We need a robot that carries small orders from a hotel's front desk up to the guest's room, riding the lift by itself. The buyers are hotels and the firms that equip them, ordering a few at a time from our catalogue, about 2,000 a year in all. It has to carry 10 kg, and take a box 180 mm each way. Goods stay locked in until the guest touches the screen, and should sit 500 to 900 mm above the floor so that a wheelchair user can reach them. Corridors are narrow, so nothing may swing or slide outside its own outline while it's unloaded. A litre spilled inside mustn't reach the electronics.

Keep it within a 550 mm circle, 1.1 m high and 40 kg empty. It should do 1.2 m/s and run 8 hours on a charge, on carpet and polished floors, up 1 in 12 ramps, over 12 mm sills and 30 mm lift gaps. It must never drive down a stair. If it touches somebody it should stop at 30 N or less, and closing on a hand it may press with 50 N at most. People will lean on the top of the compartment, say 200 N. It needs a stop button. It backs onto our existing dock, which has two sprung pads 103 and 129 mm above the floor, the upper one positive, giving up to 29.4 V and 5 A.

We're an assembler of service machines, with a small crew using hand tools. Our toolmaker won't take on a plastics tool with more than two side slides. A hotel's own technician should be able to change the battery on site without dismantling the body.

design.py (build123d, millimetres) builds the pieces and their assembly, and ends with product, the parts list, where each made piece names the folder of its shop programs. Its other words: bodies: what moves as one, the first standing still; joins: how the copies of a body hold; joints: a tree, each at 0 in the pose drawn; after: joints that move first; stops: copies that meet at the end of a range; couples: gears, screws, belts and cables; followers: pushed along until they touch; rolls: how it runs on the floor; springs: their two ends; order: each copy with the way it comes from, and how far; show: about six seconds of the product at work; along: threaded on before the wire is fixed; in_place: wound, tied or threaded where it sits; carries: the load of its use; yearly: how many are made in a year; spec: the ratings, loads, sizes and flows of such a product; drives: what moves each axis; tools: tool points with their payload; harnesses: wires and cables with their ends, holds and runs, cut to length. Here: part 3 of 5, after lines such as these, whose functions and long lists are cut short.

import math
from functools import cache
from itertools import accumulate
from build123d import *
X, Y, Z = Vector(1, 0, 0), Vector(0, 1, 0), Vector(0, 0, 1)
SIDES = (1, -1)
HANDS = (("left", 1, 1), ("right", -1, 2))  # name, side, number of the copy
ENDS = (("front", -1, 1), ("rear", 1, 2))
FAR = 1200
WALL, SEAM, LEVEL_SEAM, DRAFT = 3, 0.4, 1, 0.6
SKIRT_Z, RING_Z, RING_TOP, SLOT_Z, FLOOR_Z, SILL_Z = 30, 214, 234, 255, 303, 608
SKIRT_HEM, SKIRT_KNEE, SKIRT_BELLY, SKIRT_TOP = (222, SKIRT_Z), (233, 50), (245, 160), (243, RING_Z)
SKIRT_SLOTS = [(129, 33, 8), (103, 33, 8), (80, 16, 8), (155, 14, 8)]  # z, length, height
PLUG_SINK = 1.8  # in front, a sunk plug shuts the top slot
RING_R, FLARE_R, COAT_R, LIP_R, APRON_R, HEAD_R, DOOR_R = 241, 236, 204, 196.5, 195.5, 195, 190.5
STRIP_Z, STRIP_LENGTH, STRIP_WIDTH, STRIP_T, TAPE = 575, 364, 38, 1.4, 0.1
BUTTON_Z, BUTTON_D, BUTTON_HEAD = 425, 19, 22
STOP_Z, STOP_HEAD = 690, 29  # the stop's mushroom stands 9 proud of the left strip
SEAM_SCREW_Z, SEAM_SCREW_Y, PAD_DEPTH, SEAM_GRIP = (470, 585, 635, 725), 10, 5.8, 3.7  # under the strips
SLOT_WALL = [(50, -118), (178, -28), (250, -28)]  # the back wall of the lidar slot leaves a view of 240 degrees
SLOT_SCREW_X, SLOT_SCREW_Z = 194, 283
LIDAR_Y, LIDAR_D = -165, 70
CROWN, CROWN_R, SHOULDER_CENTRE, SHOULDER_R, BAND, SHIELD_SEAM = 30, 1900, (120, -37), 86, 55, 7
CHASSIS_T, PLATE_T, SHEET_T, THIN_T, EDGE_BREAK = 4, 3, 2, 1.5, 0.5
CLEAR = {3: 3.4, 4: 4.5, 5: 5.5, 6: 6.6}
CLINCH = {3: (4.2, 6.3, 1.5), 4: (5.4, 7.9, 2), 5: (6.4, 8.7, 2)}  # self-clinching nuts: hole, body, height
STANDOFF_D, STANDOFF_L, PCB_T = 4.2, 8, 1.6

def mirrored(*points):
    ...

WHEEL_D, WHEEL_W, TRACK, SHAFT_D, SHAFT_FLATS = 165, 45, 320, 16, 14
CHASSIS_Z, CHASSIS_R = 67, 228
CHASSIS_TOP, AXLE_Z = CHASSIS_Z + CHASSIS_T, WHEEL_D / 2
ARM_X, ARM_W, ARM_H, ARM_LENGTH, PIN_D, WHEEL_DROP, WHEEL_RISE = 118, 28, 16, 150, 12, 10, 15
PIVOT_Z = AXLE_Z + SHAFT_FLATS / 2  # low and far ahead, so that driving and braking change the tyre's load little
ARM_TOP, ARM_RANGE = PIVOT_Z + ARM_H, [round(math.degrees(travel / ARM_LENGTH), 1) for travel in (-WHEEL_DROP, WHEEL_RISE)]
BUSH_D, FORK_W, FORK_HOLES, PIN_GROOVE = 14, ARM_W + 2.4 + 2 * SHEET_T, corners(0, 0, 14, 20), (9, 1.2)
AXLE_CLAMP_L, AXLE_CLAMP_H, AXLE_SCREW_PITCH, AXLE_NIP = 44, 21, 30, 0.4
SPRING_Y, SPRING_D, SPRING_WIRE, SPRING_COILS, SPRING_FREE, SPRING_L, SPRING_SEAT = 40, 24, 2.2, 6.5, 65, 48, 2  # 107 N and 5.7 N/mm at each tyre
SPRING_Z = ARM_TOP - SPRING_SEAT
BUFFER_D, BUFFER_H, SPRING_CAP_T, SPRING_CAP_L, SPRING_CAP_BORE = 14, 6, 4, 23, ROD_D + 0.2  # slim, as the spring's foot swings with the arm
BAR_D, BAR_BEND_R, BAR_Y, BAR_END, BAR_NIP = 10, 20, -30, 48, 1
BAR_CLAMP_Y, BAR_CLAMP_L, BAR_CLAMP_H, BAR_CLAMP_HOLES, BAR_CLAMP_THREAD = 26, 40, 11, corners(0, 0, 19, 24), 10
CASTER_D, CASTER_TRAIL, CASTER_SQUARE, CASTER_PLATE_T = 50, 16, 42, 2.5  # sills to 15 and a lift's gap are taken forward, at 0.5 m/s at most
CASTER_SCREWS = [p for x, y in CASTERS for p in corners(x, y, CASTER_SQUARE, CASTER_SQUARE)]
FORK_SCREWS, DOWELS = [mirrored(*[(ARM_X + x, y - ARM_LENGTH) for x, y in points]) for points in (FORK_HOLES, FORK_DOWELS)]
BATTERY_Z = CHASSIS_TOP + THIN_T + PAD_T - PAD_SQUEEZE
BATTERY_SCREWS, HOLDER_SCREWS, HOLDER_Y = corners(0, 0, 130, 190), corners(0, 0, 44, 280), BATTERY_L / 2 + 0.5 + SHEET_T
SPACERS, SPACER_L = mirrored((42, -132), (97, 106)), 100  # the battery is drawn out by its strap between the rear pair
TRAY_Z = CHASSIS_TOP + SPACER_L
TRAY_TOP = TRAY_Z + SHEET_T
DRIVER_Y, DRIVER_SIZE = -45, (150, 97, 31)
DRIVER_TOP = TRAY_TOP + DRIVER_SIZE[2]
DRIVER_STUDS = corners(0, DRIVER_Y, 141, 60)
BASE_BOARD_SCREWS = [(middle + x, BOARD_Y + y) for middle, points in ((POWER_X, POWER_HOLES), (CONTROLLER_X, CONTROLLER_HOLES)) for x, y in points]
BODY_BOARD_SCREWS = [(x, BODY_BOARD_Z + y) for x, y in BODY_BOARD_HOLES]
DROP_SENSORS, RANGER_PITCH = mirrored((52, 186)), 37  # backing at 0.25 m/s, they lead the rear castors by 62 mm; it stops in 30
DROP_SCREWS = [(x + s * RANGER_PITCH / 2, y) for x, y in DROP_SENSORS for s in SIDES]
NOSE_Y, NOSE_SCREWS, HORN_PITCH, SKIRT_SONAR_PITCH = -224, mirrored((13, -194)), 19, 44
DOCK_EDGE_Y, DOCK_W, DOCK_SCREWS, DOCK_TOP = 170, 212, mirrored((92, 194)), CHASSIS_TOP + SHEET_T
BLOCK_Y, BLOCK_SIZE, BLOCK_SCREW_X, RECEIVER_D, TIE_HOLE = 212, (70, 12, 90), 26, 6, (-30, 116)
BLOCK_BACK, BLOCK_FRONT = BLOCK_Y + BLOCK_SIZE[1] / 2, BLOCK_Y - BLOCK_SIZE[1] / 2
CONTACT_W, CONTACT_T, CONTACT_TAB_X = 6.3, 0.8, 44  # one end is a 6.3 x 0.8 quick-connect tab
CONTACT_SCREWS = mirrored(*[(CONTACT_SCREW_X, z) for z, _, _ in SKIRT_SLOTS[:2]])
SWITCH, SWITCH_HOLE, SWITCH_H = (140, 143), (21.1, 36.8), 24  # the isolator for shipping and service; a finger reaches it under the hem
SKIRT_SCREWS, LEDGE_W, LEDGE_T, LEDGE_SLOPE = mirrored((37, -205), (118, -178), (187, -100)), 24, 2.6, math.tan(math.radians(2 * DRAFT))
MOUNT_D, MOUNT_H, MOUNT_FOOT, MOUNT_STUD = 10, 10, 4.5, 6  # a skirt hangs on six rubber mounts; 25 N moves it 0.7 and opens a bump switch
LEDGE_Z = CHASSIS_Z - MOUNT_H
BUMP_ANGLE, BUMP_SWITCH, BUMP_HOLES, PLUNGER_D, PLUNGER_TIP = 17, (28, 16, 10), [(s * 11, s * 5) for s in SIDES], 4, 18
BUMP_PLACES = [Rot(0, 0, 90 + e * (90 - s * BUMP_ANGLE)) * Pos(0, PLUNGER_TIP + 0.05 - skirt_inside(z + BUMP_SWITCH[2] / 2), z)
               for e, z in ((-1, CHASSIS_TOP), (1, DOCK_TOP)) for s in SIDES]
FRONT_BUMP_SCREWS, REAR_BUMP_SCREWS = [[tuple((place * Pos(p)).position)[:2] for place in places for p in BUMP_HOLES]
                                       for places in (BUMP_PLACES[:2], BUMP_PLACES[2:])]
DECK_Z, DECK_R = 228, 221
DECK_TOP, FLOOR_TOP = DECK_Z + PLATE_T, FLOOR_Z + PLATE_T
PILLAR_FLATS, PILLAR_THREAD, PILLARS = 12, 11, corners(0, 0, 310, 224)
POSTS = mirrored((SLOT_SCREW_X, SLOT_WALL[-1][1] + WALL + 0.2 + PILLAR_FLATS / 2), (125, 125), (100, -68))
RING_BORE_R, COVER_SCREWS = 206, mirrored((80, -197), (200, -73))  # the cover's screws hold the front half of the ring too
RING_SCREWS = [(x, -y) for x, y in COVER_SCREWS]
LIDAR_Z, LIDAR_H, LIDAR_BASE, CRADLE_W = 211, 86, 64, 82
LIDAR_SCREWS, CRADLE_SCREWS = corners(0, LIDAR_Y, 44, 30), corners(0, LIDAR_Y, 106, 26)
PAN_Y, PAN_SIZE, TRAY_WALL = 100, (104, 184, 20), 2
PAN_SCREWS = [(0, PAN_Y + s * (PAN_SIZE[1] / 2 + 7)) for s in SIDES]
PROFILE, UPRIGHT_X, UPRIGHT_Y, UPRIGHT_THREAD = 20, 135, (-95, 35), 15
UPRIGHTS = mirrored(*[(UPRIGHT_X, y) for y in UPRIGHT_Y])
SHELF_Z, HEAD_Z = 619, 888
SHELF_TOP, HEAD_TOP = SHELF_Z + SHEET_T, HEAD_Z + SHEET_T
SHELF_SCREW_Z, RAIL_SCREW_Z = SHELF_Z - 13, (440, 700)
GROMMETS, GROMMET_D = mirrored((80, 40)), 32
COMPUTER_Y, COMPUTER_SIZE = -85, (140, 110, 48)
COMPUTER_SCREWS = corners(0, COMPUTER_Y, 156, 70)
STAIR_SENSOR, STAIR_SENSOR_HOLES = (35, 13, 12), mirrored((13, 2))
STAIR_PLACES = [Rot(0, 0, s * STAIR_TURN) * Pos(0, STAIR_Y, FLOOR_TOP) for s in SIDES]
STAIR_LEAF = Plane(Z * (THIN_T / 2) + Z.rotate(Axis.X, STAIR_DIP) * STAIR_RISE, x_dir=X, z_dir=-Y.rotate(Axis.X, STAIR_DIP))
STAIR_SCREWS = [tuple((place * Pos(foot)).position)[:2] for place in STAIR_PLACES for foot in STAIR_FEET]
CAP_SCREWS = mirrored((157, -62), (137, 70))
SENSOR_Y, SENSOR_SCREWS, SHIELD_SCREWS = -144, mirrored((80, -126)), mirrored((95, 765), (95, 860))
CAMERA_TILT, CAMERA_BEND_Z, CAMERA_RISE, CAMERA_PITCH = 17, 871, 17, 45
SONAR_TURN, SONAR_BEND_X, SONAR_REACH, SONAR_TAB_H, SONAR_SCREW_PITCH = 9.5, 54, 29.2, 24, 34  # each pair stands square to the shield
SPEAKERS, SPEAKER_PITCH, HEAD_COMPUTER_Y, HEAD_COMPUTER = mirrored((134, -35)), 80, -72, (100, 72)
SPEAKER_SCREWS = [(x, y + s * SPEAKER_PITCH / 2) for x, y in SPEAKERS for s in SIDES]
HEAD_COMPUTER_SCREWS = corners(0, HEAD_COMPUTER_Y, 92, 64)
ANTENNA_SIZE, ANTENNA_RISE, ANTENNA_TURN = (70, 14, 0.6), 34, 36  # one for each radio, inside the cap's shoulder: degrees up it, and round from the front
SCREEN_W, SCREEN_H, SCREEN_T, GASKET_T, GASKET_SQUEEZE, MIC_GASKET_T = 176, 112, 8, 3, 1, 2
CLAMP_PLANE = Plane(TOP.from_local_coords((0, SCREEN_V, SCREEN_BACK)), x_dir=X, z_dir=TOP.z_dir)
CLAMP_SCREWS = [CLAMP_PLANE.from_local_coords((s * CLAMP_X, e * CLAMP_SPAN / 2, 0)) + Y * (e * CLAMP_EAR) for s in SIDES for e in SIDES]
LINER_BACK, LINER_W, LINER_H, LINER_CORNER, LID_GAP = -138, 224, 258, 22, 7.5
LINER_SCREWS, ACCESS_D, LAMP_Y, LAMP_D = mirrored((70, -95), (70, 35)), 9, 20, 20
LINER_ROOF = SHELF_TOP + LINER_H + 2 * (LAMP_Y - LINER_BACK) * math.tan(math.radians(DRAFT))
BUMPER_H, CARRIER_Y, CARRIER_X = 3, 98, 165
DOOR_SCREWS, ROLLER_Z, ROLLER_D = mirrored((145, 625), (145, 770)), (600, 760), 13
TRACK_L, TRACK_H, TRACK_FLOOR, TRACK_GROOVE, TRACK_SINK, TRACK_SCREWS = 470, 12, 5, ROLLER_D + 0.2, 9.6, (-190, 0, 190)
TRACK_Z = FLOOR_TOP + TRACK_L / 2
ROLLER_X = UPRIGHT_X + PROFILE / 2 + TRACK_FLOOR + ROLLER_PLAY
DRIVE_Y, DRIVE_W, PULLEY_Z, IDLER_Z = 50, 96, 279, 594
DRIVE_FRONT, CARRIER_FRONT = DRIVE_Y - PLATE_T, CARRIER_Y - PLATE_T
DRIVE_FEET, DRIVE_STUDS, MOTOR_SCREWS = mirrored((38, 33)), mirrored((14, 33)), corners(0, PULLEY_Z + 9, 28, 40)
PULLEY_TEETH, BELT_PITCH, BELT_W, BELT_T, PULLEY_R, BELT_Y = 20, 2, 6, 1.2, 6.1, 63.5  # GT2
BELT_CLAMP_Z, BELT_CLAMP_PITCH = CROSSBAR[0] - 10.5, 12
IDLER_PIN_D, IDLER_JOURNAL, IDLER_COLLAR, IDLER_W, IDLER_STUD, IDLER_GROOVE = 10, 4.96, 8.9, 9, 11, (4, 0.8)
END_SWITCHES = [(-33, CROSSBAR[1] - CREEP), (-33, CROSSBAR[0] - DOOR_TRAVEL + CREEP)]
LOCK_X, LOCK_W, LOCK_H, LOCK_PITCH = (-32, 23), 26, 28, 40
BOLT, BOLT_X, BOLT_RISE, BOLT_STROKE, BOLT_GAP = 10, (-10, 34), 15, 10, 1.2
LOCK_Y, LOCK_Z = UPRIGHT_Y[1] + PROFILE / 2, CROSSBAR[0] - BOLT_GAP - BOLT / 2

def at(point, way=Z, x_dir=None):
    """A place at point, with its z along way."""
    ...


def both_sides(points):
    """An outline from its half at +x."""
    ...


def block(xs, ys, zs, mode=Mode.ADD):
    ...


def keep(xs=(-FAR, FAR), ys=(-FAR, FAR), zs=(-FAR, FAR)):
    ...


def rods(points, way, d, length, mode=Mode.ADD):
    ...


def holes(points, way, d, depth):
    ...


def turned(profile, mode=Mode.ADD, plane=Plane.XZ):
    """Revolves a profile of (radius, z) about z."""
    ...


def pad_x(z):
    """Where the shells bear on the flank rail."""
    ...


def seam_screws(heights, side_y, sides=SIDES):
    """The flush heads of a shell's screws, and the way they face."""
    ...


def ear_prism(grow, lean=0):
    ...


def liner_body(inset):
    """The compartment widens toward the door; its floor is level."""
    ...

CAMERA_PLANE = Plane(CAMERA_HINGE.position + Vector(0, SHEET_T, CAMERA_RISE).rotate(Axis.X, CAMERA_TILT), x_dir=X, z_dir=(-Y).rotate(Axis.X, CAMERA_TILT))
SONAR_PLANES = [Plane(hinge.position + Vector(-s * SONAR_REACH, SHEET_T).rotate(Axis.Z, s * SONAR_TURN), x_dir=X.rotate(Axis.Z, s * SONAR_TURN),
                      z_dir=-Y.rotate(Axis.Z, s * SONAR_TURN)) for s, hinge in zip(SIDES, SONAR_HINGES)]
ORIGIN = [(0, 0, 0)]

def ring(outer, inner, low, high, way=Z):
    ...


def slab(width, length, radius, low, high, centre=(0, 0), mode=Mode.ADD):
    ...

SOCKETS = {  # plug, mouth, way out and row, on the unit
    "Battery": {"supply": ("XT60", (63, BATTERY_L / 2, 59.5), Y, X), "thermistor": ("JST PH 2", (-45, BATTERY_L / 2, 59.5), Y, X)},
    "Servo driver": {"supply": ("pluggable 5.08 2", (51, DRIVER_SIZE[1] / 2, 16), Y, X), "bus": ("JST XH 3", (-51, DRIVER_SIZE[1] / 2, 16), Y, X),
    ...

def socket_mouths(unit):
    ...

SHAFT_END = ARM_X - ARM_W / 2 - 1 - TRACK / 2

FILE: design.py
def make_slot_plug():
    z, length, height = SKIRT_SLOTS[3]
    back = Plane.XZ.offset(SKIRT_BELLY[0] - WALL - 0.3)
    with BuildPart() as part:
        for grow, depth in ((0.08, WALL + 0.3 - PLUG_SINK), (3, -1.5)):
            with BuildSketch(back), Locations((0, z)):
                SlotOverall(length + grow, height + grow)
            extrude(amount=depth)
    return part.part


def make_rubber_mount():
    """Its stud and its rubber; the foot is its tapped end."""
    with BuildPart() as part:
        rods(ORIGIN, Z, 4, MOUNT_STUD)
        rods(ORIGIN, -Z, MOUNT_D, MOUNT_H - MOUNT_FOOT)
    return part.part


def make_mount_foot():
    return ring(MOUNT_D, 4, 0, MOUNT_FOOT)


def make_bump_switch():
    width, depth, height = BUMP_SWITCH
    with BuildPart() as part:
        slab(width, depth, 2, 0, height)
        holes([(x, y, 0) for x, y in BUMP_HOLES], Z, 3.2, height)
        holes([(0, 2, height / 2)], -Y, PLUNGER_D + 0.1, depth)
    return part.part


def make_bump_plunger():
    with BuildPart() as part:
        rods([(0, -PLUNGER_TIP, BUMP_SWITCH[2] / 2)], Y, PLUNGER_D, PLUNGER_TIP - 1)
        fillet(part.edges().sort_by(Axis.Y)[0], 1.9)
    return part.part


def make_main_switch():
    with BuildPart() as part:
        slab(SWITCH_HOLE[0] + 3, SWITCH_HOLE[1] + 3, 1, -2, 0)
        slab(18, 32, 1, -9, -2)
        slab(*SWITCH_HOLE, 0.6, 0, SWITCH_H)
        block((-5, 5), (-SWITCH_HOLE[1] / 2 - 0.6, SWITCH_HOLE[1] / 2 + 0.6), (CHASSIS_T, CHASSIS_T + 3))
    return part.part


BUTTON_BODY = [(0, -30), (BUTTON_D / 2 - 1, -30), (BUTTON_D / 2 - 1, -12), (BUTTON_D / 2, -12), (BUTTON_D / 2, 0), (BUTTON_HEAD / 2, 0)]


def make_button():
    with BuildPart() as part:
        turned([*BUTTON_BODY, (BUTTON_HEAD / 2, 8.5), (9, 9.5), (8.3, 9.5), (8.3, 8.5), (8, 8.5), (8, 10), (0, 10)])
    return part.part


def make_stop_button():
    with BuildPart() as part:  # the mushroom latches 3 further in; drawn as one piece
        turned([*BUTTON_BODY, (BUTTON_HEAD / 2, 3), (8, 3), (8, 7), (STOP_HEAD / 2, 7), (STOP_HEAD / 2, 15), (0, 15)])
        fillet(part.edges().sort_by(Axis.Z)[-1], 2.5)
    return part.part


def make_touchscreen():
    with BuildPart() as part:
        slab(SCREEN_W, SCREEN_H, 12, 0, SCREEN_T)
        slab(154, 92, 0.5, SCREEN_T - 2, SCREEN_T, mode=Mode.SUBTRACT)
        socket_mouths("Touchscreen")
    return part.part


def make_display():
    with BuildPart() as part:
        slab(154, 92, 0.5, SCREEN_T - 2, SCREEN_T)
    return part.part


def make_speaker():
    with BuildPart() as part:
        slab(10, SPEAKER_PITCH + 9, 4, 0, 2)
        slab(30, 70, 3, 0, 20)
        slab(22, 44, 10, 18.5, 20, mode=Mode.SUBTRACT)
        holes([(0, s * SPEAKER_PITCH / 2, 0) for s in SIDES], Z, 3.2, 2)
    return part.part


def under_shoulder(depth, rise=ANTENNA_RISE):
    """Radius and height of a point so far inside the cap's shoulder."""
    return Vector(SHOULDER_CENTRE) + X.rotate(Axis.Z, rise) * (SHOULDER_R - WALL - depth)


def make_antenna():
    """As it lies when stuck on."""
    length, width, t = ANTENNA_SIZE
    half, spread = math.degrees(width / 2 / (SHOULDER_R - WALL)), math.degrees(length / under_shoulder(0).X)
    with BuildPart() as part:
        with BuildSketch(Plane.XZ.rotated((0, 0, -spread / 2))):
            with BuildLine():
                back, face = [ThreePointArc(*[under_shoulder(depth, ANTENNA_RISE + k * half) for k in (-1, 0, 1)]) for depth in (TAPE / 2, t)]
                for end in (0, 1):
                    Line(back @ end, face @ end)
            make_face()
        revolve(axis=Axis.Z, revolution_arc=spread)
    return part.part


def make_lamp():
    with BuildPart() as part:
        r = LAMP_D / 2 - 0.1
        turned([(0, -WALL - 3), (11, -WALL - 3), (13, -WALL - 0.05), (r, -WALL - 0.05), (r, 0.05), (r + 0.5, 0.05), (r - 0.5, 3), (r - 0.5, 14), (0, 14)])
    return part.part


def make_led_strip():
    with BuildPart() as part:
        turned([(DECK_R + 3.25, RING_Z + 4), (DECK_R + 5.3, RING_Z + 4), (DECK_R + 5.4, RING_Z + 14), (DECK_R + 3.38, RING_Z + 14)])
        keep(ys=(-FAR, -4))
    return part.part


def make_door_motor():
    """Worm gearmotor; its shaft leaves the origin along +y."""
    with BuildPart() as part:
        block((-20, 20), (-27, 0), (-18, 40))
        fillet(part.edges().filter_by(Axis.Y), 4)
        rods([(0, -17, 40)], Z, 31, 68)
        rods(ORIGIN, Y, 12, 2)
        holes([(0, -20, 0)], Y, 6.05, 30)
        holes([(x, 0, z - PULLEY_Z) for x, z in MOTOR_SCREWS], -Y, 3, 7)
    return part.part


def make_door_motor_shaft():
    with BuildPart() as part:
        rods([(0, -19.9, 0)], Y, 6, 40)
        block((-3, 3), (4, 21), (2.5, 4), Mode.SUBTRACT)
    return part.part


def belt_wheel():
    with BuildPart() as part:  # the teeth of wheels, belt and clamp are left off
        rods([(0, -IDLER_W / 2, 0)], Y, 18, IDLER_W)
        add(ring(20, 2 * PULLEY_R, -BELT_W / 2 - 0.5, BELT_W / 2 + 0.5, Y), mode=Mode.SUBTRACT)
    return part.part


def make_drive_pulley():
    with BuildPart() as part:
        add(belt_wheel())
        rods([(0, -IDLER_W / 2, 0)], -Y, 16, 7)
        with BuildSketch(Plane.XZ):
            Circle(3)
            with Locations((0, 3.5)):
                Rectangle(6, 2, mode=Mode.SUBTRACT)
        extrude(amount=12, both=True, mode=Mode.SUBTRACT)
        holes([(0, -8, 0)], Z, 3, 9)
    return part.part


def make_idler():
    with BuildPart() as part:
        add(belt_wheel())
        holes([(0, -IDLER_W, 0)], Y, 5, 2 * IDLER_W)
    return part.part


def make_door_belt():
    with BuildPart() as part:
        with BuildSketch(Plane.XZ):
            SlotCenterToCenter(IDLER_Z - PULLEY_Z, 2 * (PULLEY_R + BELT_T), rotation=90)
            SlotCenterToCenter(IDLER_Z - PULLEY_Z, 2 * PULLEY_R, rotation=90, mode=Mode.SUBTRACT)
        extrude(amount=BELT_W / 2, both=True)
    return part.part


def make_belt_clamp():
    with BuildPart() as part:
        block((-3, 0), (-10, 10), (-7, 7))
        holes([(0, s * BELT_CLAMP_PITCH / 2, 0) for s in SIDES], -X, 3, 3)
    return part.part


def make_door_lock():
    """Stands on its ears; the bolt comes out along +x."""
    with BuildPart() as part:
        block(LOCK_X, (-LOCK_W / 2, LOCK_W / 2), (0, LOCK_H))
        fillet(part.edges().filter_by(Axis.X).group_by(Axis.Z)[-1], 2)
        slab(16, LOCK_PITCH + 11, 3, 0, SHEET_T)
        holes([(0, s * LOCK_PITCH / 2, 0) for s in SIDES], Z, CLEAR[4], SHEET_T)
        half = BOLT / 2 + 0.05
        block((BOLT_X[0] - BOLT_STROKE, LOCK_X[1]), (-half, half), (BOLT_RISE - half, BOLT_RISE + half), Mode.SUBTRACT)
    return part.part


def make_lock_bolt():
    with BuildPart() as part:
        block(BOLT_X, (-BOLT / 2, BOLT / 2), (BOLT_RISE - BOLT / 2, BOLT_RISE + BOLT / 2))
        chamfer(part.edges().group_by(Axis.X)[-1], 1)
    return part.part


def make_roller():
    r = ROLLER_D / 2
    with BuildPart() as part:  # its outer ring turns on the stud; drawn as one piece
        turned([(0, 0), (r - 0.5, 0), (r, 0.5), (r, 6), (4.5, 6), (4.5, 7), (2.5, 7), (2.5, 23), (0, 23)])
    return part.part


def make_sill_felt():
    """Keeps a pushed sill off the door's polished face."""
    with BuildPart() as part:
        add(ring(2 * (APRON_R - WALL) - TAPE, 2 * DOOR_R + 0.9, SILL_Z - 11, SILL_Z - 1))
        keep((-110, 110), (0, FAR))
    return part.part


def make_edge_foam():
    """Pads the roof's edge, which the door's lid passes, while the door senses a hand and turns back."""
    with BuildPart() as part:
        add(liner_body(WALL + TAPE / 2))
        add([liner_body(WALL + 6), ear_prism(LID_GAP)], mode=Mode.SUBTRACT)
        add(ear_prism(LID_GAP + 12), mode=Mode.INTERSECT)
        keep(xs=(-90, 90), zs=(LINER_ROOF - 20, FAR))
    return part.part


def make_grommet():
    with BuildPart() as part:
        r = GROMMET_D / 2
        turned([(r - 2.5, -2), (r + 3, -2), (r + 3, 0), (r, 0), (r, PLATE_T), (r + 3, PLATE_T), (r + 3, PLATE_T + 2), (r - 2.5, PLATE_T + 2)])
    return part.part


def make_tie_mount():
    with BuildPart() as part:
        slab(13, 13, 1, 0, 1)
        block((-4.5, 4.5), (-2.5, 2.5), (1, 4))
        block((-2, 2), (-3, 3), (1, 2.8), Mode.SUBTRACT)
    return part.part


# ---------------------------------------------------------------- Standard parts

def hexagon(flats, low, high, mode=Mode.ADD):
    with BuildSketch(Plane.XY.offset(low)) as plan:
        RegularPolygon(flats / 2, 6, major_radius=False)
    extrude(plan.sketch, high - low, mode=mode)


def make_button_screw(d, length):
    head, height, key = {3: (5.7, 1.65, 2), 4: (7.6, 2.2, 2.5), 5: (9.5, 2.75, 3), 6: (10.5, 3.3, 4)}[d]  # ISO 7380
    with BuildPart() as part:
        turned([(0, -length), (d / 2, -length), (d / 2, 0), (head / 2, 0), (head / 2, 0.2 * height), (0.4 * head, 0.65 * height), (0.26 * head, height),
                (0, height)])
        hexagon(key, 0.4 * height, height, Mode.SUBTRACT)
    return part.part


def make_cap_screw():
    with BuildPart() as part:  # ISO 4762 M6x30
        turned([(0, -30), (3, -30), (3, 0), (5, 0), (5, 5.4), (4.5, 6), (0, 6)])
        hexagon(5, 2.7, 6, Mode.SUBTRACT)
    return part.part


def make_thumb_screw():
    with BuildPart() as part:  # DIN 464 M4x8; the knurl is left off
        turned([(0, -8), (2, -8), (2, 0), (4, 0), (4, 6), (8, 6), (8, 9.5), (0, 9.5)])
    return part.part


def make_countersunk_screw():
    with BuildPart() as part:  # ISO 10642 M4x10
        turned([(0, -10), (2, -10), (2, -2.48), (4.48, 0), (0, 0)])
        hexagon(2.5, -1.8, 0, Mode.SUBTRACT)
    return part.part


def make_tapping_screw():
    with BuildPart() as part:
        turned([(0, -9.5), (0.3, -9.5), (1.45, -7.2), (1.45, 0), (2.75, 0), (2.75, 1.4), (1.8, 2.4), (0, 2.4)])
    return part.part


def make_stud(d, low, high):
    with BuildPart() as part:
        rods([(0, 0, low)], Z, d, high - low)
    return part.part


def make_nut(d, flats, height, collar=0):
    with BuildPart() as part:
        hexagon(flats, 0, height)
        if collar:
            rods([(0, 0, height)], Z, 0.87 * flats, collar)
        holes(ORIGIN, Z, d, height + collar)
    return part.part


def make_clinch_nut(d):
    hole, body, height = CLINCH[d]
    with BuildPart() as part:
        turned([(d / 2, -0.9), (hole / 2, -0.9), (hole / 2, 0), (body / 2, 0), (body / 2, height), (d / 2, height)])
    return part.part


def make_e_clip(groove, outside, t):
    with BuildPart() as part:
        add(ring(outside, groove, 0, t))
        block((0, outside), (-0.42 * groove, 0.42 * groove), (0, t), Mode.SUBTRACT)
    return part.part


def make_slot_nut():
    """Its origin lies in the profile's face; the slot runs along x."""
    with BuildPart() as part:  # the sprung ball that keeps it where it is put is left off
        with BuildSketch(Plane.YZ):
            Polygon(*both_sides([(2.7, -5.2), (5.1, -2.8), (5.1, -1.8), (2.9, -1.8), (2.9, -0.6)]), align=None)
        extrude(amount=5, both=True)
        holes(ORIGIN, -Z, 4, 6)
    return part.part


def make_spacer():
    with BuildPart() as part:
        hexagon(7, 0, SPACER_L)
        rods(ORIGIN, -Z, 4, 6)
        holes([(0, 0, SPACER_L)], -Z, 4, 9)
    return part.part


# ---------------------------------------------------------------- Where the units with sockets go, and the standard parts, in named sets
#
# Every machine screw but the thumb screws has a locking patch, which the standards' names leave out

SETS, JOINS = {}, []

PLACES = {
    "Battery": [Pos(0, 0, BATTERY_Z)],
    "Servo driver": [Pos(0, DRIVER_Y, TRAY_TOP)],
    "Navigation computer": [Pos(0, COMPUTER_Y, FLOOR_TOP)],
    "Head computer": [Pos(0, HEAD_COMPUTER_Y, HEAD_Z + STANDOFF_L)],
    "Lidar": [Pos(0, LIDAR_Y, LIDAR_Z)],
    "Depth camera": [CAMERA_PLANE.location],
    "Sonar pair": [plane.location for plane in SONAR_PLANES],
    "Skirt sonar": [at((0, NOSE_Y + THIN_T, SKIRT_SLOTS[0][0]), -Y, X)],
    "Range sensor": [*[at((x, y, DOCK_TOP), -Z, X) for x, y in DROP_SENSORS], at((0, NOSE_Y + THIN_T, SKIRT_SLOTS[1][0]), -Y, X)],
    "Stair sensor": [place * STAIR_LEAF.offset(THIN_T / 2).location for place in STAIR_PLACES],
    "Rear ranger": [at((0, BLOCK_BACK, SKIRT_SLOTS[3][0]), Y, X)],
    "Touchscreen": [CLAMP_PLANE.location],
}


def fit(name, piece, points, way, x_dir=None, join=None):
    """Copies of a piece at points, facing way. join: (the copy that holds them, how)."""
    places = PLACES.setdefault(piece, [])
    copies = [f"{piece}-{len(places) + k + 1}" for k in range(len(points))]
    places += [at(p, way, x_dir) for p in points]
    SETS[name] = (copies, way)
    if join:
        JOINS.extend([copy, *join] for copy in copies)


def screwed(name, screw, heads, way, grip, sheet):
    """Screws, and the self-clinching nuts in the far side of that sheet."""
    fit(name, screw, heads, way)
    fit(name + " nuts", "Clinch nut " + screw.split()[-1][:2], [Vector(p) - way * grip for p in heads], -way, join=(sheet, "press"))


def slotted(name, screw, heads, way, grip):
    """Screws, and their nuts in an upright's slot."""
    fit(name, screw, heads, way)
    fit(name + " nuts", "Slot nut", [Vector(p) - way * grip for p in heads], way, Z)


def inserted(name, screw, heads, way, grip, shell):
    """Screws, and the heat-set inserts in that shell."""
    fit(name, screw, heads, way)
    # An insert's knurl, which melts 0.35 deep into the boss, is left off
    fit(name + " inserts", "Insert", [Vector(p) - way * grip for p in heads], way, join=(shell, "press"))


def stood_off(name, feet, way, t, sheet):
    """Self-clinching standoffs from the far face of that sheet, and the screws through what lies on them."""
    fit(name + " standoffs", "Standoff", feet, way, join=(sheet, "press"))
    fit(name, "Screw M3x6", [Vector(p) + way * (STANDOFF_L + t) for p in feet], way)


def on(points, z):
    return [(x, y, z) for x, y in points]


def facing(points, y):
    return [(x, y, z) for x, z in points]


SPRING_TOP = SPRING_Z + SPRING_L

screwed("casters", "Screw M5x10", on(CASTER_SCREWS, CHASSIS_Z - CASTER_PLATE_T), -Z, CASTER_PLATE_T + CHASSIS_T, "Chassis-1")
fit("dowels", "Dowel", on(DOWELS, CHASSIS_Z), Z, join=("Chassis-1", "press"))
fit("pivot brackets", "Screw M4x6", on(FORK_SCREWS, CHASSIS_TOP + SHEET_T), Z)
fit("rods", "Locknut M6", mirrored((ARM_X, SPRING_Y, CHASSIS_Z)), -Z)
fit("preload", "Locknut M8", mirrored((ARM_X, SPRING_Y, SPRING_TOP + SPRING_CAP_T)), Z)
fit("battery tray", "Screw M4x6", on(BATTERY_SCREWS, CHASSIS_TOP + THIN_T), Z)
fit("rear holder", "Thumb screw", on(HOLDER_SCREWS[::2], CHASSIS_TOP + SHEET_T), Z)
fit("front holder", "Screw M4x6", on(HOLDER_SCREWS[1::2], CHASSIS_TOP + SHEET_T), Z)
fit("spacers", "Spacer", on(SPACERS, CHASSIS_TOP), Z)
fit("tray", "Screw M4x8", on(SPACERS, TRAY_TOP), Z)
fit("driver studs", "Stud", on(DRIVER_STUDS, TRAY_Z), Z, join=("Electronics tray-1", "press"))
fit("driver", "Nut M4", on(DRIVER_STUDS, TRAY_TOP + 3), Z)
stood_off("base boards", on(BASE_BOARD_SCREWS, TRAY_Z), Z, PCB_T, "Electronics tray-1")
fit("drop sensors", "Screw M3x6", on(DROP_SCREWS, DOCK_TOP + 1.5), Z)
fit("dock plate", "Screw M4x6", on(DOCK_SCREWS, DOCK_TOP), Z)
fit("nose", "Screw M4x6", on(NOSE_SCREWS, CHASSIS_TOP + THIN_T), Z)
fit("skirt sonar", "Screw M3x6", mirrored((SKIRT_SONAR_PITCH / 2, NOSE_Y, SKIRT_SLOTS[0][0])), -Y)
screwed("nose sensor", "Screw M3x6", mirrored((RANGER_PITCH / 2, NOSE_Y + THIN_T + 1.5, SKIRT_SLOTS[1][0])), Y, THIN_T + 1.5, "Nose bracket-1")
fit("contact block", "Screw M4x10", mirrored((BLOCK_SCREW_X, BLOCK_Y, CHASSIS_TOP)), -Z)
fit("contacts", "Screw M3x8", facing(CONTACT_SCREWS, BLOCK_BACK + CONTACT_T), Y)
fit("front bump switches", "Screw M3x16", on(FRONT_BUMP_SCREWS, CHASSIS_TOP + BUMP_SWITCH[2]), Z)
fit("rear bump switches", "Screw M3x16", on(REAR_BUMP_SCREWS, DOCK_TOP + BUMP_SWITCH[2]), Z)
for end, e, n in ENDS:
    ledges = [(x, -e * y) for x, y in SKIRT_SCREWS]
    fit(f"{end} mounts", "Rubber mount", on(ledges, CHASSIS_Z), Z)
    fit(f"{end} mount feet", "Mount foot", on(ledges, LEDGE_Z), Z)
    fit(f"{end} skirt", "Screw M4x6", on(ledges, LEDGE_Z - LEDGE_T - 0.05), -Z)
fit("pillar feet", "Screw M6x12", on(PILLARS, CHASSIS_Z), -Z)
fit("pillar tops", "Screw M6x12", on(PILLARS, DECK_TOP), Z)
fit("post feet", "Screw M6x12", on(POSTS, DECK_Z), -Z)
fit("post tops", "Screw M6x12", on(POSTS, FLOOR_TOP), Z)
fit("lidar", "Screw M3x6", on(LIDAR_SCREWS, LIDAR_Z - SHEET_T), -Z)
screwed("cradle", "Screw M4x8", on(CRADLE_SCREWS, DECK_Z - SHEET_T), -Z, SHEET_T + PLATE_T, "Deck-1")
screwed("ring", "Screw M4x8", on(RING_SCREWS, RING_TOP), Z, WALL + PLATE_T, "Deck-1")
screwed("pan", "Screw M4x8", on(PAN_SCREWS, DECK_TOP + TRAY_WALL), Z, TRAY_WALL + PLATE_T, "Deck-1")
inserted("cover", "Screw M4x12", on(COVER_SCREWS, DECK_Z), -Z, PLATE_T + WALL, "Base cover-1")
fit("slot wall", "Black screw M5x12", mirrored((SLOT_SCREW_X, SLOT_WALL[-1][1] - 0.02, SLOT_SCREW_Z)), -Y)
fit("front upright feet", "Screw M5x16", on(UPRIGHTS[:2], FLOOR_Z), -Z)
fit("rear upright feet", "Screw M5x16", on(UPRIGHTS[2:], FLOOR_Z), -Z)
fit("upright tops", "Screw M5x16", on(UPRIGHTS, HEAD_TOP), Z)
screwed("computer", "Screw M4x8", on(COMPUTER_SCREWS, FLOOR_TOP + 2), Z, 2 + PLATE_T, "Body floor-1")
screwed("stair brackets", "Screw M4x8", on(STAIR_SCREWS, FLOOR_TOP + THIN_T), Z, THIN_T + PLATE_T, "Body floor-1")
screwed("drive feet", "Screw M4x8", on(DRIVE_FEET, FLOOR_TOP + PLATE_T), Z, 2 * PLATE_T, "Body floor-1")
fit("drive studs", "Stud", on(DRIVE_STUDS, SHELF_TOP), -Z, join=("Shelf-1", "press"))
fit("drive studs nuts", "Nut M4", on(DRIVE_STUDS, SHELF_Z - PLATE_T), -Z)
fit("door motor", "Screw M3x8", facing(MOTOR_SCREWS, DRIVE_Y), Y)
stood_off("door board", facing(BODY_BOARD_SCREWS, DRIVE_Y), -Y, PCB_T, "Drive plate-1")
fit("switch front nuts", "Thin nut M8", facing(END_SWITCHES, DRIVE_FRONT), -Y)
fit("switch rear nuts", "Thin nut M8", facing(END_SWITCHES, DRIVE_Y), Y)
fit("idler", "Locknut M5", [(0, DRIVE_FRONT, IDLER_Z)], -Y)
fit("belt clamp", "Screw M3x8", [(PULLEY_R + BELT_T + PLATE_T, BELT_Y + s * BELT_CLAMP_PITCH / 2, BELT_CLAMP_Z) for s in SIDES], X)
inserted("door", "Screw M4x10", facing(DOOR_SCREWS, CARRIER_FRONT), -Y, PLATE_T, "Door-1")
screwed("liner", "Screw M4x8", on(LINER_SCREWS, SHELF_TOP + WALL), Z, WALL + SHEET_T, "Shelf-1")
inserted("shield", "Screw M4x8", facing(SHIELD_SCREWS, SENSOR_Y + SHEET_T), Y, SHEET_T, "Shield-1")
screwed("sensor bracket", "Screw M4x8", on(SENSOR_SCREWS, HEAD_TOP + SHEET_T), Z, 2 * SHEET_T, "Head plate-1")
fit("camera", "Screw M3x6", [CAMERA_PLANE.from_local_coords(p) for p in mirrored((CAMERA_PITCH / 2, 0, -SHEET_T))], -CAMERA_PLANE.z_dir)
stood_off("speakers", on(SPEAKER_SCREWS, HEAD_Z), Z, 2, "Head plate-1")
stood_off("head computer", on(HEAD_COMPUTER_SCREWS, HEAD_Z), Z, PCB_T, "Head plate-1")
fit("screen clamps", "Tapping screw", [p - Z * SHEET_T for p in CLAMP_SCREWS], -Z)
for hand, s, n in HANDS:
    inserted(f"{hand} cap", "Screw M4x8", on(CAP_SCREWS[n - 1::2], HEAD_Z), -Z, SHEET_T, "Top cap-1")
    fit(f"{hand} axle", "Screw M6x30", [(s * ARM_X, e * AXLE_SCREW_PITCH / 2, ARM_TOP) for e in SIDES], Z)
    fit(f"{hand} bar clamp", "Screw M4x20", [(s * ARM_X + x, BAR_CLAMP_Y - ARM_LENGTH + y, ARM_TOP + BAR_NIP + BAR_CLAMP_H) for x, y in BAR_CLAMP_HOLES], Z)
    for e, end in ((s, "outer"), (-s, "inner")):
        fit(f"{hand} {end} bush", "Bush", [(s * ARM_X + e * ARM_W / 2, -ARM_LENGTH, PIVOT_Z)], X * e, join=(f"Swing arm-{n}", "press"))
        fit(f"{hand} {end} clip", "Pin clip", [(s * ARM_X + e * (FORK_W / 2 + 0.15), -ARM_LENGTH, PIVOT_Z)], X * e, -Z, join=(f"Pivot pin-{n}", "snap"))
    slotted(f"{hand} rail", "Screw M4x8", [(s * UPRIGHT_X, UPRIGHT_Y[1] - PROFILE / 2 - SHEET_T, z) for z in RAIL_SCREW_Z], -Y, SHEET_T)
    slotted(f"{hand} track", "Countersunk screw M4x10", [(s * (UPRIGHT_X + PROFILE / 2 + TRACK_FLOOR - 0.32), UPRIGHT_Y[1], TRACK_Z + z) for z in TRACK_SCREWS],
            X * s, TRACK_FLOOR - 0.32)
    slotted(f"{hand} lock", "Screw M4x8", [(s * UPRIGHT_X, LOCK_Y + SHEET_T, LOCK_Z + e * LOCK_PITCH / 2) for e in SIDES], Y, SHEET_T)
    slotted(f"{hand} shelf", "Screw M4x8", [(s * (UPRIGHT_X - PROFILE / 2 - SHEET_T), y, SHELF_SCREW_Z) for y in UPRIGHT_Y], X * -s, SHEET_T)
    sonar, stair = SONAR_PLANES[n - 1], Plane(PLACES["Stair sensor"][n - 1])
    fit(f"{hand} sonar", "Screw M3x6", [sonar.from_local_coords(p) for p in mirrored((SONAR_SCREW_PITCH / 2, 0, -SHEET_T))], -sonar.z_dir)
    fit(f"{hand} stair sensor", "Screw M3x6", [stair.from_local_coords(p) for p in on(STAIR_SENSOR_HOLES, -THIN_T)], -stair.z_dir)
    fit(f"{hand} rollers", "Roller", [(s * ROLLER_X, UPRIGHT_Y[1], z) for z in ROLLER_Z], X * s)
    fit(f"{hand} rollers setting", "Thin nut M5", [(s * (CARRIER_X - PLATE_T), UPRIGHT_Y[1], z) for z in ROLLER_Z], X * -s)
    fit(f"{hand} rollers nuts", "Locknut M5", [(s * CARRIER_X, UPRIGHT_Y[1], z) for z in ROLLER_Z], X * s)
    screwed(f"{hand} seam", "Countersunk screw M4x10", [p for e in SIDES for p, _ in seam_screws(SEAM_SCREW_Z, e, [s])], X * s,
            SEAM_GRIP + SHEET_T, f"{hand.title()} rail-1")


# ---------------------------------------------------------------- Wiring
#
# Rails
#   BAT         battery through the isolator, 25.2 V (29.4 V charged), 20 A; charged from the contacts through F1 (7 A), a shunt, a transistor and a diode
#   DRIVE       F2 (15 A), a soft-start transistor and relay K1 (30 A, 30 V DC): the servo driver, which is set to draw 15 A at most
#   +24V_DOOR   from DRIVE through F3 (2 A): the door's bridge and locks
#   +24V        F4 (5 A) and a transistor that the power button turns on and the controller holds on: the three converters
#   +24V_AUX    from +24V through F5 (0.5 A): the door board's logic and the stop loop
#   +12V        converter, 3 A: navigation computer (which feeds the depth camera), lidar and the relays' coils
#   +12V_HEAD   converter, 3 A: head computer, which feeds screen, speakers, microphones and lamp
#   +5V         converter, 3 A: controller, and through its resettable fuses +5V_SENSORS (0.5 A) and +5V_RING (1.5 A)
#   GND         meets the frame at one point, a plated mounting hole of the power board
# Who drives or reads what, and by which harness
#   hub motors, their Hall sensors and encoders   servo driver       Left motor, Right motor
#   winding brakes                                relays K2, K3      Left motor, Right motor
#   servo driver, door board                      controller, CAN    Drive bus, Body signals
#   stair sensors                                 controller         Body signals
#   range sensor, skirt sonar, front bumper       controller         Front sensors
#   drop sensors, dock receiver                   controller         Rear sensors
#   rear ranger, rear bumper                      controller         Rear sensors
#   battery's thermistor, LED strips              controller         Thermistor, Light ring
#   charge voltage, current and switch            controller         Link
#   door motor with encoder, end switches         door board         Door motor, End switches
#   door locks                                    door board         Left lock, Right lock
#   upper sonars, power button                    door board         Sonars, Buttons
#   lidar, depth camera, head computer            navigation computer   Lidar network, Camera, Trunk
#   antennas                                      head computer      WiFi antenna, Mobile antenna
# A bumper's two switches are closed at rest and lie in series: a touch or a broken wire stops the wheels.
# The stop button
#   Its first contact (Trunk) drops the servo driver's run input (Drive stop), which brakes to rest within 1 s, and starts a timer of 1.5 to 2 s.
#   The door backs off meanwhile. Then K1 cuts wheels and door, and K2 and K3 short the windings, as they do whenever power fails.
#   The door board reads its second contact (Buttons), on which the controller turns the transistor ahead of K1 off. Each is tried alone at every start.
# The CAN bus is terminated in the servo driver and on the door board.


def three_wire(*signals):
    return tuple(net for signal in signals for net in (signal, "GND", "+5V_SENSORS"))


PINS = {
    "battery": ("GND", "BAT"), "charge": ("GND", "CHARGE"), "drive": ("GND", "DRIVE"), "run": ("STOP", "ARMED"), "lidar": ("+12V", "GND"),
    "link": ("+5V", "GND", "GND", "HOLD", "RELAY_ON", "DRIVE_ON", "FREE", "CHARGE_OFF", "VSENSE", "DRIVE_SENSE", "DOCKED", "CHARGE_AMPS"),
    "can": ("CANH", "CANL", "GND"), "serial": ("TX", "RX", "GND"), "thermistor": ("PACK_NTC", "GND"),
    **{f"{hand} phases": tuple(f"{hand.upper()}_{phase}" for phase in "UVW") for hand, s, n in HANDS},
    "body supply": ("+12V", "+12V_HEAD", "+24V_DOOR", "+24V_AUX", "KEY", "+24V_AUX", "GND", "GND", "GND", "GND", "GND", "STOP"),
    "stair sensors": three_wire("STAIR_LEFT", "STAIR_RIGHT"), "rear sensors": (*three_wire("DROP_LEFT", "DROP_RIGHT", "DOCK", "REAR_RANGE"), "BUMP_REAR", "GND"),
    "front sensors": (*three_wire("RANGE"), "+5V_SENSORS", "TRIGGER", "ECHO", "GND", "BUMP_FRONT", "GND"),
    **{f"{hand} lock": ("+24V_DOOR", f"{hand.upper()}_LOCK") for hand, s, n in HANDS},
    "ring": ("+5V_RING", "LED_FRONT", "GND", "+5V_RING", "LED_REAR", "GND"),
    "door supply": ("+24V_DOOR", "GND", "+24V_AUX", "GND", "KEY", "GND"), "door motor": ("MOTOR_A", "MOTOR_B", "+3V3", "GND", "HALL_B", "HALL_A"),
    "end switches": ("+5V", "GND", "OPEN", "+5V", "GND", "SHUT"), "buttons": ("KEY", "GND", "STOPPED", "GND"),
    "sonars": ("+5V", "TRIGGER_R", "ECHO_R", "GND", "+5V", "TRIGGER_L", "ECHO_L", "GND"),
    "microphones": ("+3V3", "GND", "SCK", "GND", "WS", *[f"SD{k}" for k in range(4)]),
}
COLOURS = ("white", "yellow", "green", "blue", "grey", "violet", "brown", "orange")
TIE_PITCH = 120
UP_THE_UPRIGHT = ["u1", *[item for k in range(2, 6) for item in (TIE_PITCH + 1, f"u{k}")]]
HARNESSES = []


def harness(name, after, ends, runs, holds=(), wires=(), cables=()):
    HARNESSES.append({"name": name, "after": after, "ends": ends, "holds": dict(holds), "runs": runs, "wires": list(wires), "cables": list(cables)})


def header(board, ref, **words):
    return {"board": f"{board} board-1", "ref": ref, **words}


def socket(unit, name, n=1, **words):
    plug, point, out, row = SOCKETS[unit][name]
    mouth = Plane(PLACES[unit][n - 1] * at(point, out, row))
    return {"on": f"{unit}-{n}", "by": plug, "at": mouth.origin, "out": mouth.z_dir, "row": mouth.x_dir, **words}


def terminal(copy, by, point, out, row, **words):
    return {"on": copy, "by": by, "at": point, "out": out, "row": row, **words}


def tie(copy, foot, up, along, bundle):
    """A tie mount stuck on that copy, and the tie round a bundle of that diameter."""
    name = f"{copy} tie {len(SETS)}"
    fit(name, "Tie mount", [foot], up, along, (copy, "glue"))  # self-adhesive
    return {"tie": SETS[name][0][0], "at": Vector(foot) + up * (4.2 + bundle / 2), "along": along}


def fork(point, along):
    return {"at": point, "along": along}


def colour(net, k):
    return "black" if net == "GND" else "red" if net[0] == "+" or net in ("DRIVE", "CHARGE") else COLOURS[k % len(COLOURS)]


def straight(nets, start, end, size, first=1, amps=0.1):
    """Pin to pin, from that pin of the start on."""
    return [[net, f"{start}.{first + k}", f"{end}.{k + 1}", f"{size} {colour(net, first + k)}", amps] for k, net in enumerate(nets)]


def fanned(nets, start, ends, first=1):
    """Three thin wires to each of these ends in turn."""
    return [wire for k, end in enumerate(ends) for wire in straight(nets[3 * k:3 * k + 3], start, end, "AWG26", first + 3 * k)]


def bump_loop(nets):
    """From the board's last two pins through both switches."""
    signal, last = nets[-2], len(nets)
    return [[signal, f"board.{last - 1}", "left bump.1", "AWG26 orange", 0.1], [signal + "_LINK", "left bump.2", "right bump.1", "AWG26 brown", 0.1],
            ["GND", "right bump.2", f"board.{last}", "AWG26 black", 0.1]]


def bump_lead(n):
    switch = Plane(BUMP_PLACES[n - 1])
    return terminal(f"Bump switch-{n}", "lead", switch.from_local_coords((0, 4, BUMP_SWITCH[2])), Z, switch.x_dir, pitch=2)


def patch(kind, d, start, end, amps=0.1):
    return {"kind": kind, "d": d, "from": start, "to": end, "amps": amps}


def up_the_upright(n, bundle):
    x, y = UPRIGHTS[n - 1]
    return {f"u{k}": tie(f"Upright-{n}", (x, y - PROFILE / 2, z), -Y, Z, bundle) for k, z in enumerate(range(375, 856, TIE_PITCH), 1)}


BASE_WIRED, BODY_WIRED, HEAD_WIRED = [SETS[name][0][0] for name in ("base boards", "computer", "upright tops")]
BUTTON_X, STOP_X, RAIL_FRONT = pad_x(SEAM_SCREW_Z[0]), pad_x(SEAM_SCREW_Z[-1]), UPRIGHT_Y[1] - PROFILE / 2 - SHEET_T
BUTTON_TAIL, STOP_TAIL = [x + BUTTON_BODY[0][1] for x in (BUTTON_X, STOP_X)]

harness("Battery", BASE_WIRED,
        {"battery": socket("Battery", "supply"), "board": header("Power", "J1"),
         "switch": terminal("Main switch-1", "spade 6.3", (*SWITCH, CHASSIS_Z + SWITCH_H), Z, Y, pitch=12)},
        [["battery", 29, "y"], ["y", 150, (63, 197, 170), (63, 194, 214), (63, 180, 225), "board"], ["y", 135, (80, 183, 137), (125, 160, 140), "switch"]],
        {"y": fork((63, 162, 137), Y)},
        [["GND", "battery.1", "board.1", "AWG14 silicone black", 15], ["PACK", "battery.2", "switch.1", "AWG14 silicone red", 15],
         ["BAT", "switch.2", "board.2", "AWG14 silicone red", 15]])
harness("Charge", BASE_WIRED,
        {"board": header("Power", "J2"), **{end: terminal(f"Charging contact-{n}", "spade 6.3", (CONTACT_TAB_X - 7, BLOCK_BACK + CONTACT_T / 2, z), X, Z)
                                            for end, n, (z, _, _) in zip(("plus", "minus"), (1, 2), SKIRT_SLOTS)}},
        [["board", 95, (20, 180, 216), (20, 197, 198), "y"], ["y", 105, (40, 198, 134), (70, 202, 129), "plus"],
         ["y", 125, (36, 198, 115), (70, 202, 104), "minus"]],
        {"y": fork((20, 198, 160), -Z)},
        [["GND", "board.1", "minus.1", "AWG18 black", 5], ["CHARGE", "board.2", "plus.1", "AWG18 red", 5]])
harness("Drive supply", BASE_WIRED, {"board": header("Power", "J3"), "driver": socket("Servo driver", "supply", amps=16)},
        [["board", 140, (116, 104, 216), (123, 60, 202), (118, 29, 184), "t", 65, (62, 37, 187), "driver"]],
        {"t": tie("Electronics tray-1", (93, 26, TRAY_TOP), Z, -X, 6)}, straight(PINS["drive"], "board", "driver", "AWG14 silicone", amps=15))
harness("Drive stop", BASE_WIRED, {"board": header("Power", "J9"), "driver": socket("Servo driver", "run")},
        [["board", 60, (36, 40, 202), (35, 22, 191), "driver"]], wires=straight(PINS["run"], "board", "driver", "AWG24"))
harness("Link", BASE_WIRED, {"power": header("Power", "J4"), "controller": header("Controller", "J1")},
        [["power", 60, (0, 87, 212), "controller"]],
        wires=straight(PINS["link"][:3], "power", "controller", "AWG22", amps=1.5) + straight(PINS["link"], "power", "controller", "AWG26")[3:])
harness("Drive bus", BASE_WIRED, {"board": header("Controller", "J2"), "driver": socket("Servo driver", "bus")},
        [{"via": ["board", 65, (-44, 42, 204), (-51, 22, 192), "driver"], "cover": "twisted"}], wires=straight(PINS["can"], "board", "driver", "AWG24"))
harness("Thermistor", BASE_WIRED, {"board": header("Controller", "J7"), "battery": socket("Battery", "thermistor")},
        [["board", 135, (-24, 182, 200), (-22, 192, 176), (-20, 150, 162), "t", 85, (-24, 140, 116), (-40, 156, 128), "battery"]],
        {"t": tie("Battery holder-1", (-20, HOLDER_Y, 140), Y, -Z, 2)}, straight(PINS["thermistor"], "board", "battery", "AWG26"))
BRAKE_WAYS = {  # the length to the last tie, its place and way, and the lead's way on from there
    "left": (55, (56, -8), Y, [(80, 22, 214), (106, 46, 215)]), "right": (125, (39, -6), X, [(66, 8, 220), (90, 44, 216)])}
for hand, s, n in HANDS:  # the phase plugs have two entries a pole: one for the motor, one for its brake relay
    elbow = Vector(s * (TRACK / 2 + SHAFT_END - 4.5), 0, AXLE_Z + 11)
    across, edge, along, leads = BRAKE_WAYS[hand]
    harness(f"{hand.title()} motor", BASE_WIRED,
            {"windings": terminal(f"Hub stator-{n}", "lead", elbow - Y * 4, Z, Y, pitch=3), "encoder": terminal(f"Hub stator-{n}", "lead", elbow + Y * 5, Z, Y),
             "phases": socket("Servo driver", f"{hand} phases"), "feedback": socket("Servo driver", f"{hand} encoder"),
             "brake": header("Power", f"J{6 + n}", keyed="either socket serves")},
            [["windings", 85, (s * 101, -18, 116), (s * 109, -45, 116), "arm"], ["encoder", 100, (s * 100, -8, 119), (s * 107, -34, 121), "arm"],
             {"via": ["arm", 160, (s * 115, -104, 127), (s * 120, -135, 139), (s * 122, -150, 158), (s * 108, -145, 177), "tray"], "cover": "braid"},
             ["tray", 59, (s * 54, -128, 186), "phases"], ["tray", 90, (s * 35, -133, 186), "feedback"],
             ["phases", 105, (s * 50, -126, 200), (s * 52, -105, 211), "lid", across, "edge", 110, *leads, "brake"]],
            {"arm": tie(f"Swing arm-{n}", (s * 112, -68, ARM_TOP), Z, -Y, 9), "tray": tie("Electronics tray-1", (s * 80, -142, TRAY_TOP), Z, X * -s, 9),
             "lid": tie("Servo driver-1", (s * 52, -60, DRIVER_TOP), Z, Y, 4), "edge": tie("Servo driver-1", (*edge, DRIVER_TOP), Z, along, 4)},
            straight(PINS[f"{hand} phases"], "phases", "windings", "AWG16 silicone", amps=7)
            + straight(PINS[f"{hand} phases"], "phases", "brake", "AWG20 silicone", amps=2),
            [{"kind": "8x0.08 screened robot cable", "d": 3.8, "from": "feedback", "to": "encoder",
              "cores": [[f"{hand.upper()}_{net}", str(k + 1), str(k + 1), COLOURS[k], 0.1]
                        for k, net in enumerate(("5V", "0V", "A", "B", "HU", "HV", "HW", "NTC"))]}])
harness("Front sensors", BASE_WIRED,
        {"board": header("Controller", "J4"), "sonar": socket("Skirt sonar", "signal"), "range": socket("Range sensor", "signal", 3),
         "left bump": bump_lead(1), "right bump": bump_lead(2)},
        [["board", 140, (-20, 40, 208), (-4, 12, 211), "t1", 135, (0, -100, 210), (0, -130, 188), "t2", 90, (0, -132, 105), (0, -145, 82), "floor"],
         ["t2", 95, (0, -142, 122), (0, -175, 127), "sonar"], ["floor", 65, (0, -190, 82), (0, -198, 98), "range"],
         *[["floor", 95, (s * 16, -181, 80), (s * 48, -192, 97), f"{hand} bump"] for hand, s, n in HANDS]],
        {"t1": tie("Servo driver-1", (0, -60, DRIVER_TOP), Z, -Y, 3.5), "t2": tie("Battery holder-2", (0, -HOLDER_Y, 140), -Y, -Z, 3.5),
         "floor": tie("Chassis-1", (0, -165, CHASSIS_TOP), Z, -Y, 3)},
        fanned(PINS["front sensors"], "board", ["range"]) + straight(PINS["front sensors"][3:7], "board", "sonar", "AWG26", 4)
        + bump_loop(PINS["front sensors"]))
harness("Rear sensors", BASE_WIRED,
        {"board": header("Controller", "J6", fitted_in_place=True),  # the receiver's lead is threaded through the contact block first
         "receiver": terminal("Dock receiver-1", "lead", (0, BLOCK_FRONT - 2, SKIRT_SLOTS[2][0]), -Y, X, pitch=1.2), "ranger": socket("Rear ranger", "signal"),
         **{hand: socket("Range sensor", "signal", n) for hand, s, n in HANDS}, "left bump": bump_lead(3), "right bump": bump_lead(4)},
        [["board", 130, (-55, 180, 205), (-50, 199, 185), "block", 85, (-32, 198, 88), (-12, 190, 81), "receiver"],
         ["ranger", 85, (-9, 190, 152), (-34, 198, 140), "block"],
         ["block", 65, (-44, 203, 98), (-51, 193, 102), "right"], ["block", 55, (-46, 211, 100), (-58, 206, 98), "right bump"],
         ["block", 80, (-34, 196, 95), (-18, 180, 82), "floor", 85, (30, 180, 90), (46, 184, 103), "left"],
         ["floor", 85, (22, 184, 84), (42, 196, 94), (57, 201, 95), "left bump"]],
        {"block": {"tie": "Contact block-1", "at": (-BLOCK_SIZE[0] / 2 - 2.4, BLOCK_Y, TIE_HOLE[1]), "along": -Z},
         "floor": tie("Dock plate-1", (0, 178, DOCK_TOP), Z, X, 3)},
        fanned(PINS["rear sensors"], "board", ["left", "right", "receiver"]) + straight(PINS["rear sensors"][9:12], "board", "ranger", "AWG28", 10)
        + bump_loop(PINS["rear sensors"]))
harness("Light ring", "@deck",
        {"board": header("Controller", "J5"), **{end: terminal(f"LED strip-{n}", "lead", (-DECK_R - 4.2, y, RING_Z + 4), -Z, Y, pitch=2)
                                                 for end, n, y in (("front", 1, -9), ("rear", 2, 9))}},
        [["board", 65, (-88, 82, 212), "t1", 100, (-160, 30, 221), "t2"], ["t2", 55, (-218, -8, 208), "front"], ["t2", 55, (-218, 8, 208), "rear"]],
        {"t1": tie("Deck-1", (-120, 70, DECK_Z), -Z, -X, 4), "t2": tie("Deck-1", (-185, 5, DECK_Z), -Z, -X, 4)},
        straight(PINS["ring"][:3], "board", "front", "AWG24", amps=0.6) + straight(PINS["ring"][3:], "board", "rear", "AWG24", 4, 0.6))
harness("Lidar supply", BASE_WIRED, {"board": header("Power", "J5"), "lidar": socket("Lidar", "supply", after="@deck")},
        [["board", 90, (23, 40, 208), "t", 110, (18, -90, 216), "lidar"]],
        {"t": tie("Servo driver-1", (23, -20, DRIVER_TOP), Z, -Y, 2.5)}, straight(PINS["lidar"], "board", "lidar", "AWG22", amps=0.3))
harness("Lidar network", BASE_WIRED, {"lidar": socket("Lidar", "network", after="@deck"), "computer": socket("Navigation computer", "lidar", after=BODY_WIRED)},
        [["lidar", 50, "t", 150, (-45, -38, 228), (-75, -36, 275), "floor", 120, (-85, 35, 305), (-74, 22, 326), "computer"]],
        {"t": tie("Servo driver-1", (-25, -65, DRIVER_TOP), Z, Y, 4), "floor": tie("Body floor-1", (-85, 0, FLOOR_Z), -Z, Y, 4)},
        cables=[patch("Cat6 slim patch cable", 3.8, "lidar", "computer")])
harness("Body signals", BODY_WIRED,
        {"board": header("Controller", "J3"), "door": header("Door", "J2"), "computer": socket("Navigation computer", "serial"),
         **{hand: socket("Stair sensor", "signal", n) for hand, s, n in HANDS}},
        [{"via": ["board", 145, (-74, 45, 290), "y"], "cover": "twisted"}, ["y", 115, (-62, 28, 348), (-25, -5, 332), "computer"],
         {"via": ["y", 110, (-60, 30, 360), (-28, 34, 378), "t", 65, (-22, 28, 424), (-20, 18, 437), "door"], "cover": "twisted"},
         ["y", 105, (-86, 36, 342), (-102, 8, 318), "floor", 85, (-108, -68, 313), "foot"], ["foot", 115, (-94, -142, 318), (-72, -170, 338), "right"],
         ["foot", 135, (-88, -141, 313), (-40, -144, 313), "front", 90, (26, -154, 322), (48, -170, 338), "left"]],
        {"y": fork((-74, 45, 325), Z), "t": tie("Drive plate-1", (-24, DRIVE_FRONT, 402), -Y, Z, 2), "front": tie("Body floor-1", (0, -149, FLOOR_TOP), Z, X, 2),
         **{hold: tie("Body floor-1", (-102, y, FLOOR_TOP), Z, -Y, 3) for hold, y in (("floor", -24), ("foot", -105))}},
        straight(PINS["can"], "board", "door", "AWG26") + straight(PINS["serial"], "board", "computer", "AWG26", 4)
        + fanned(PINS["stair sensors"], "board", ["left", "right"], 7))
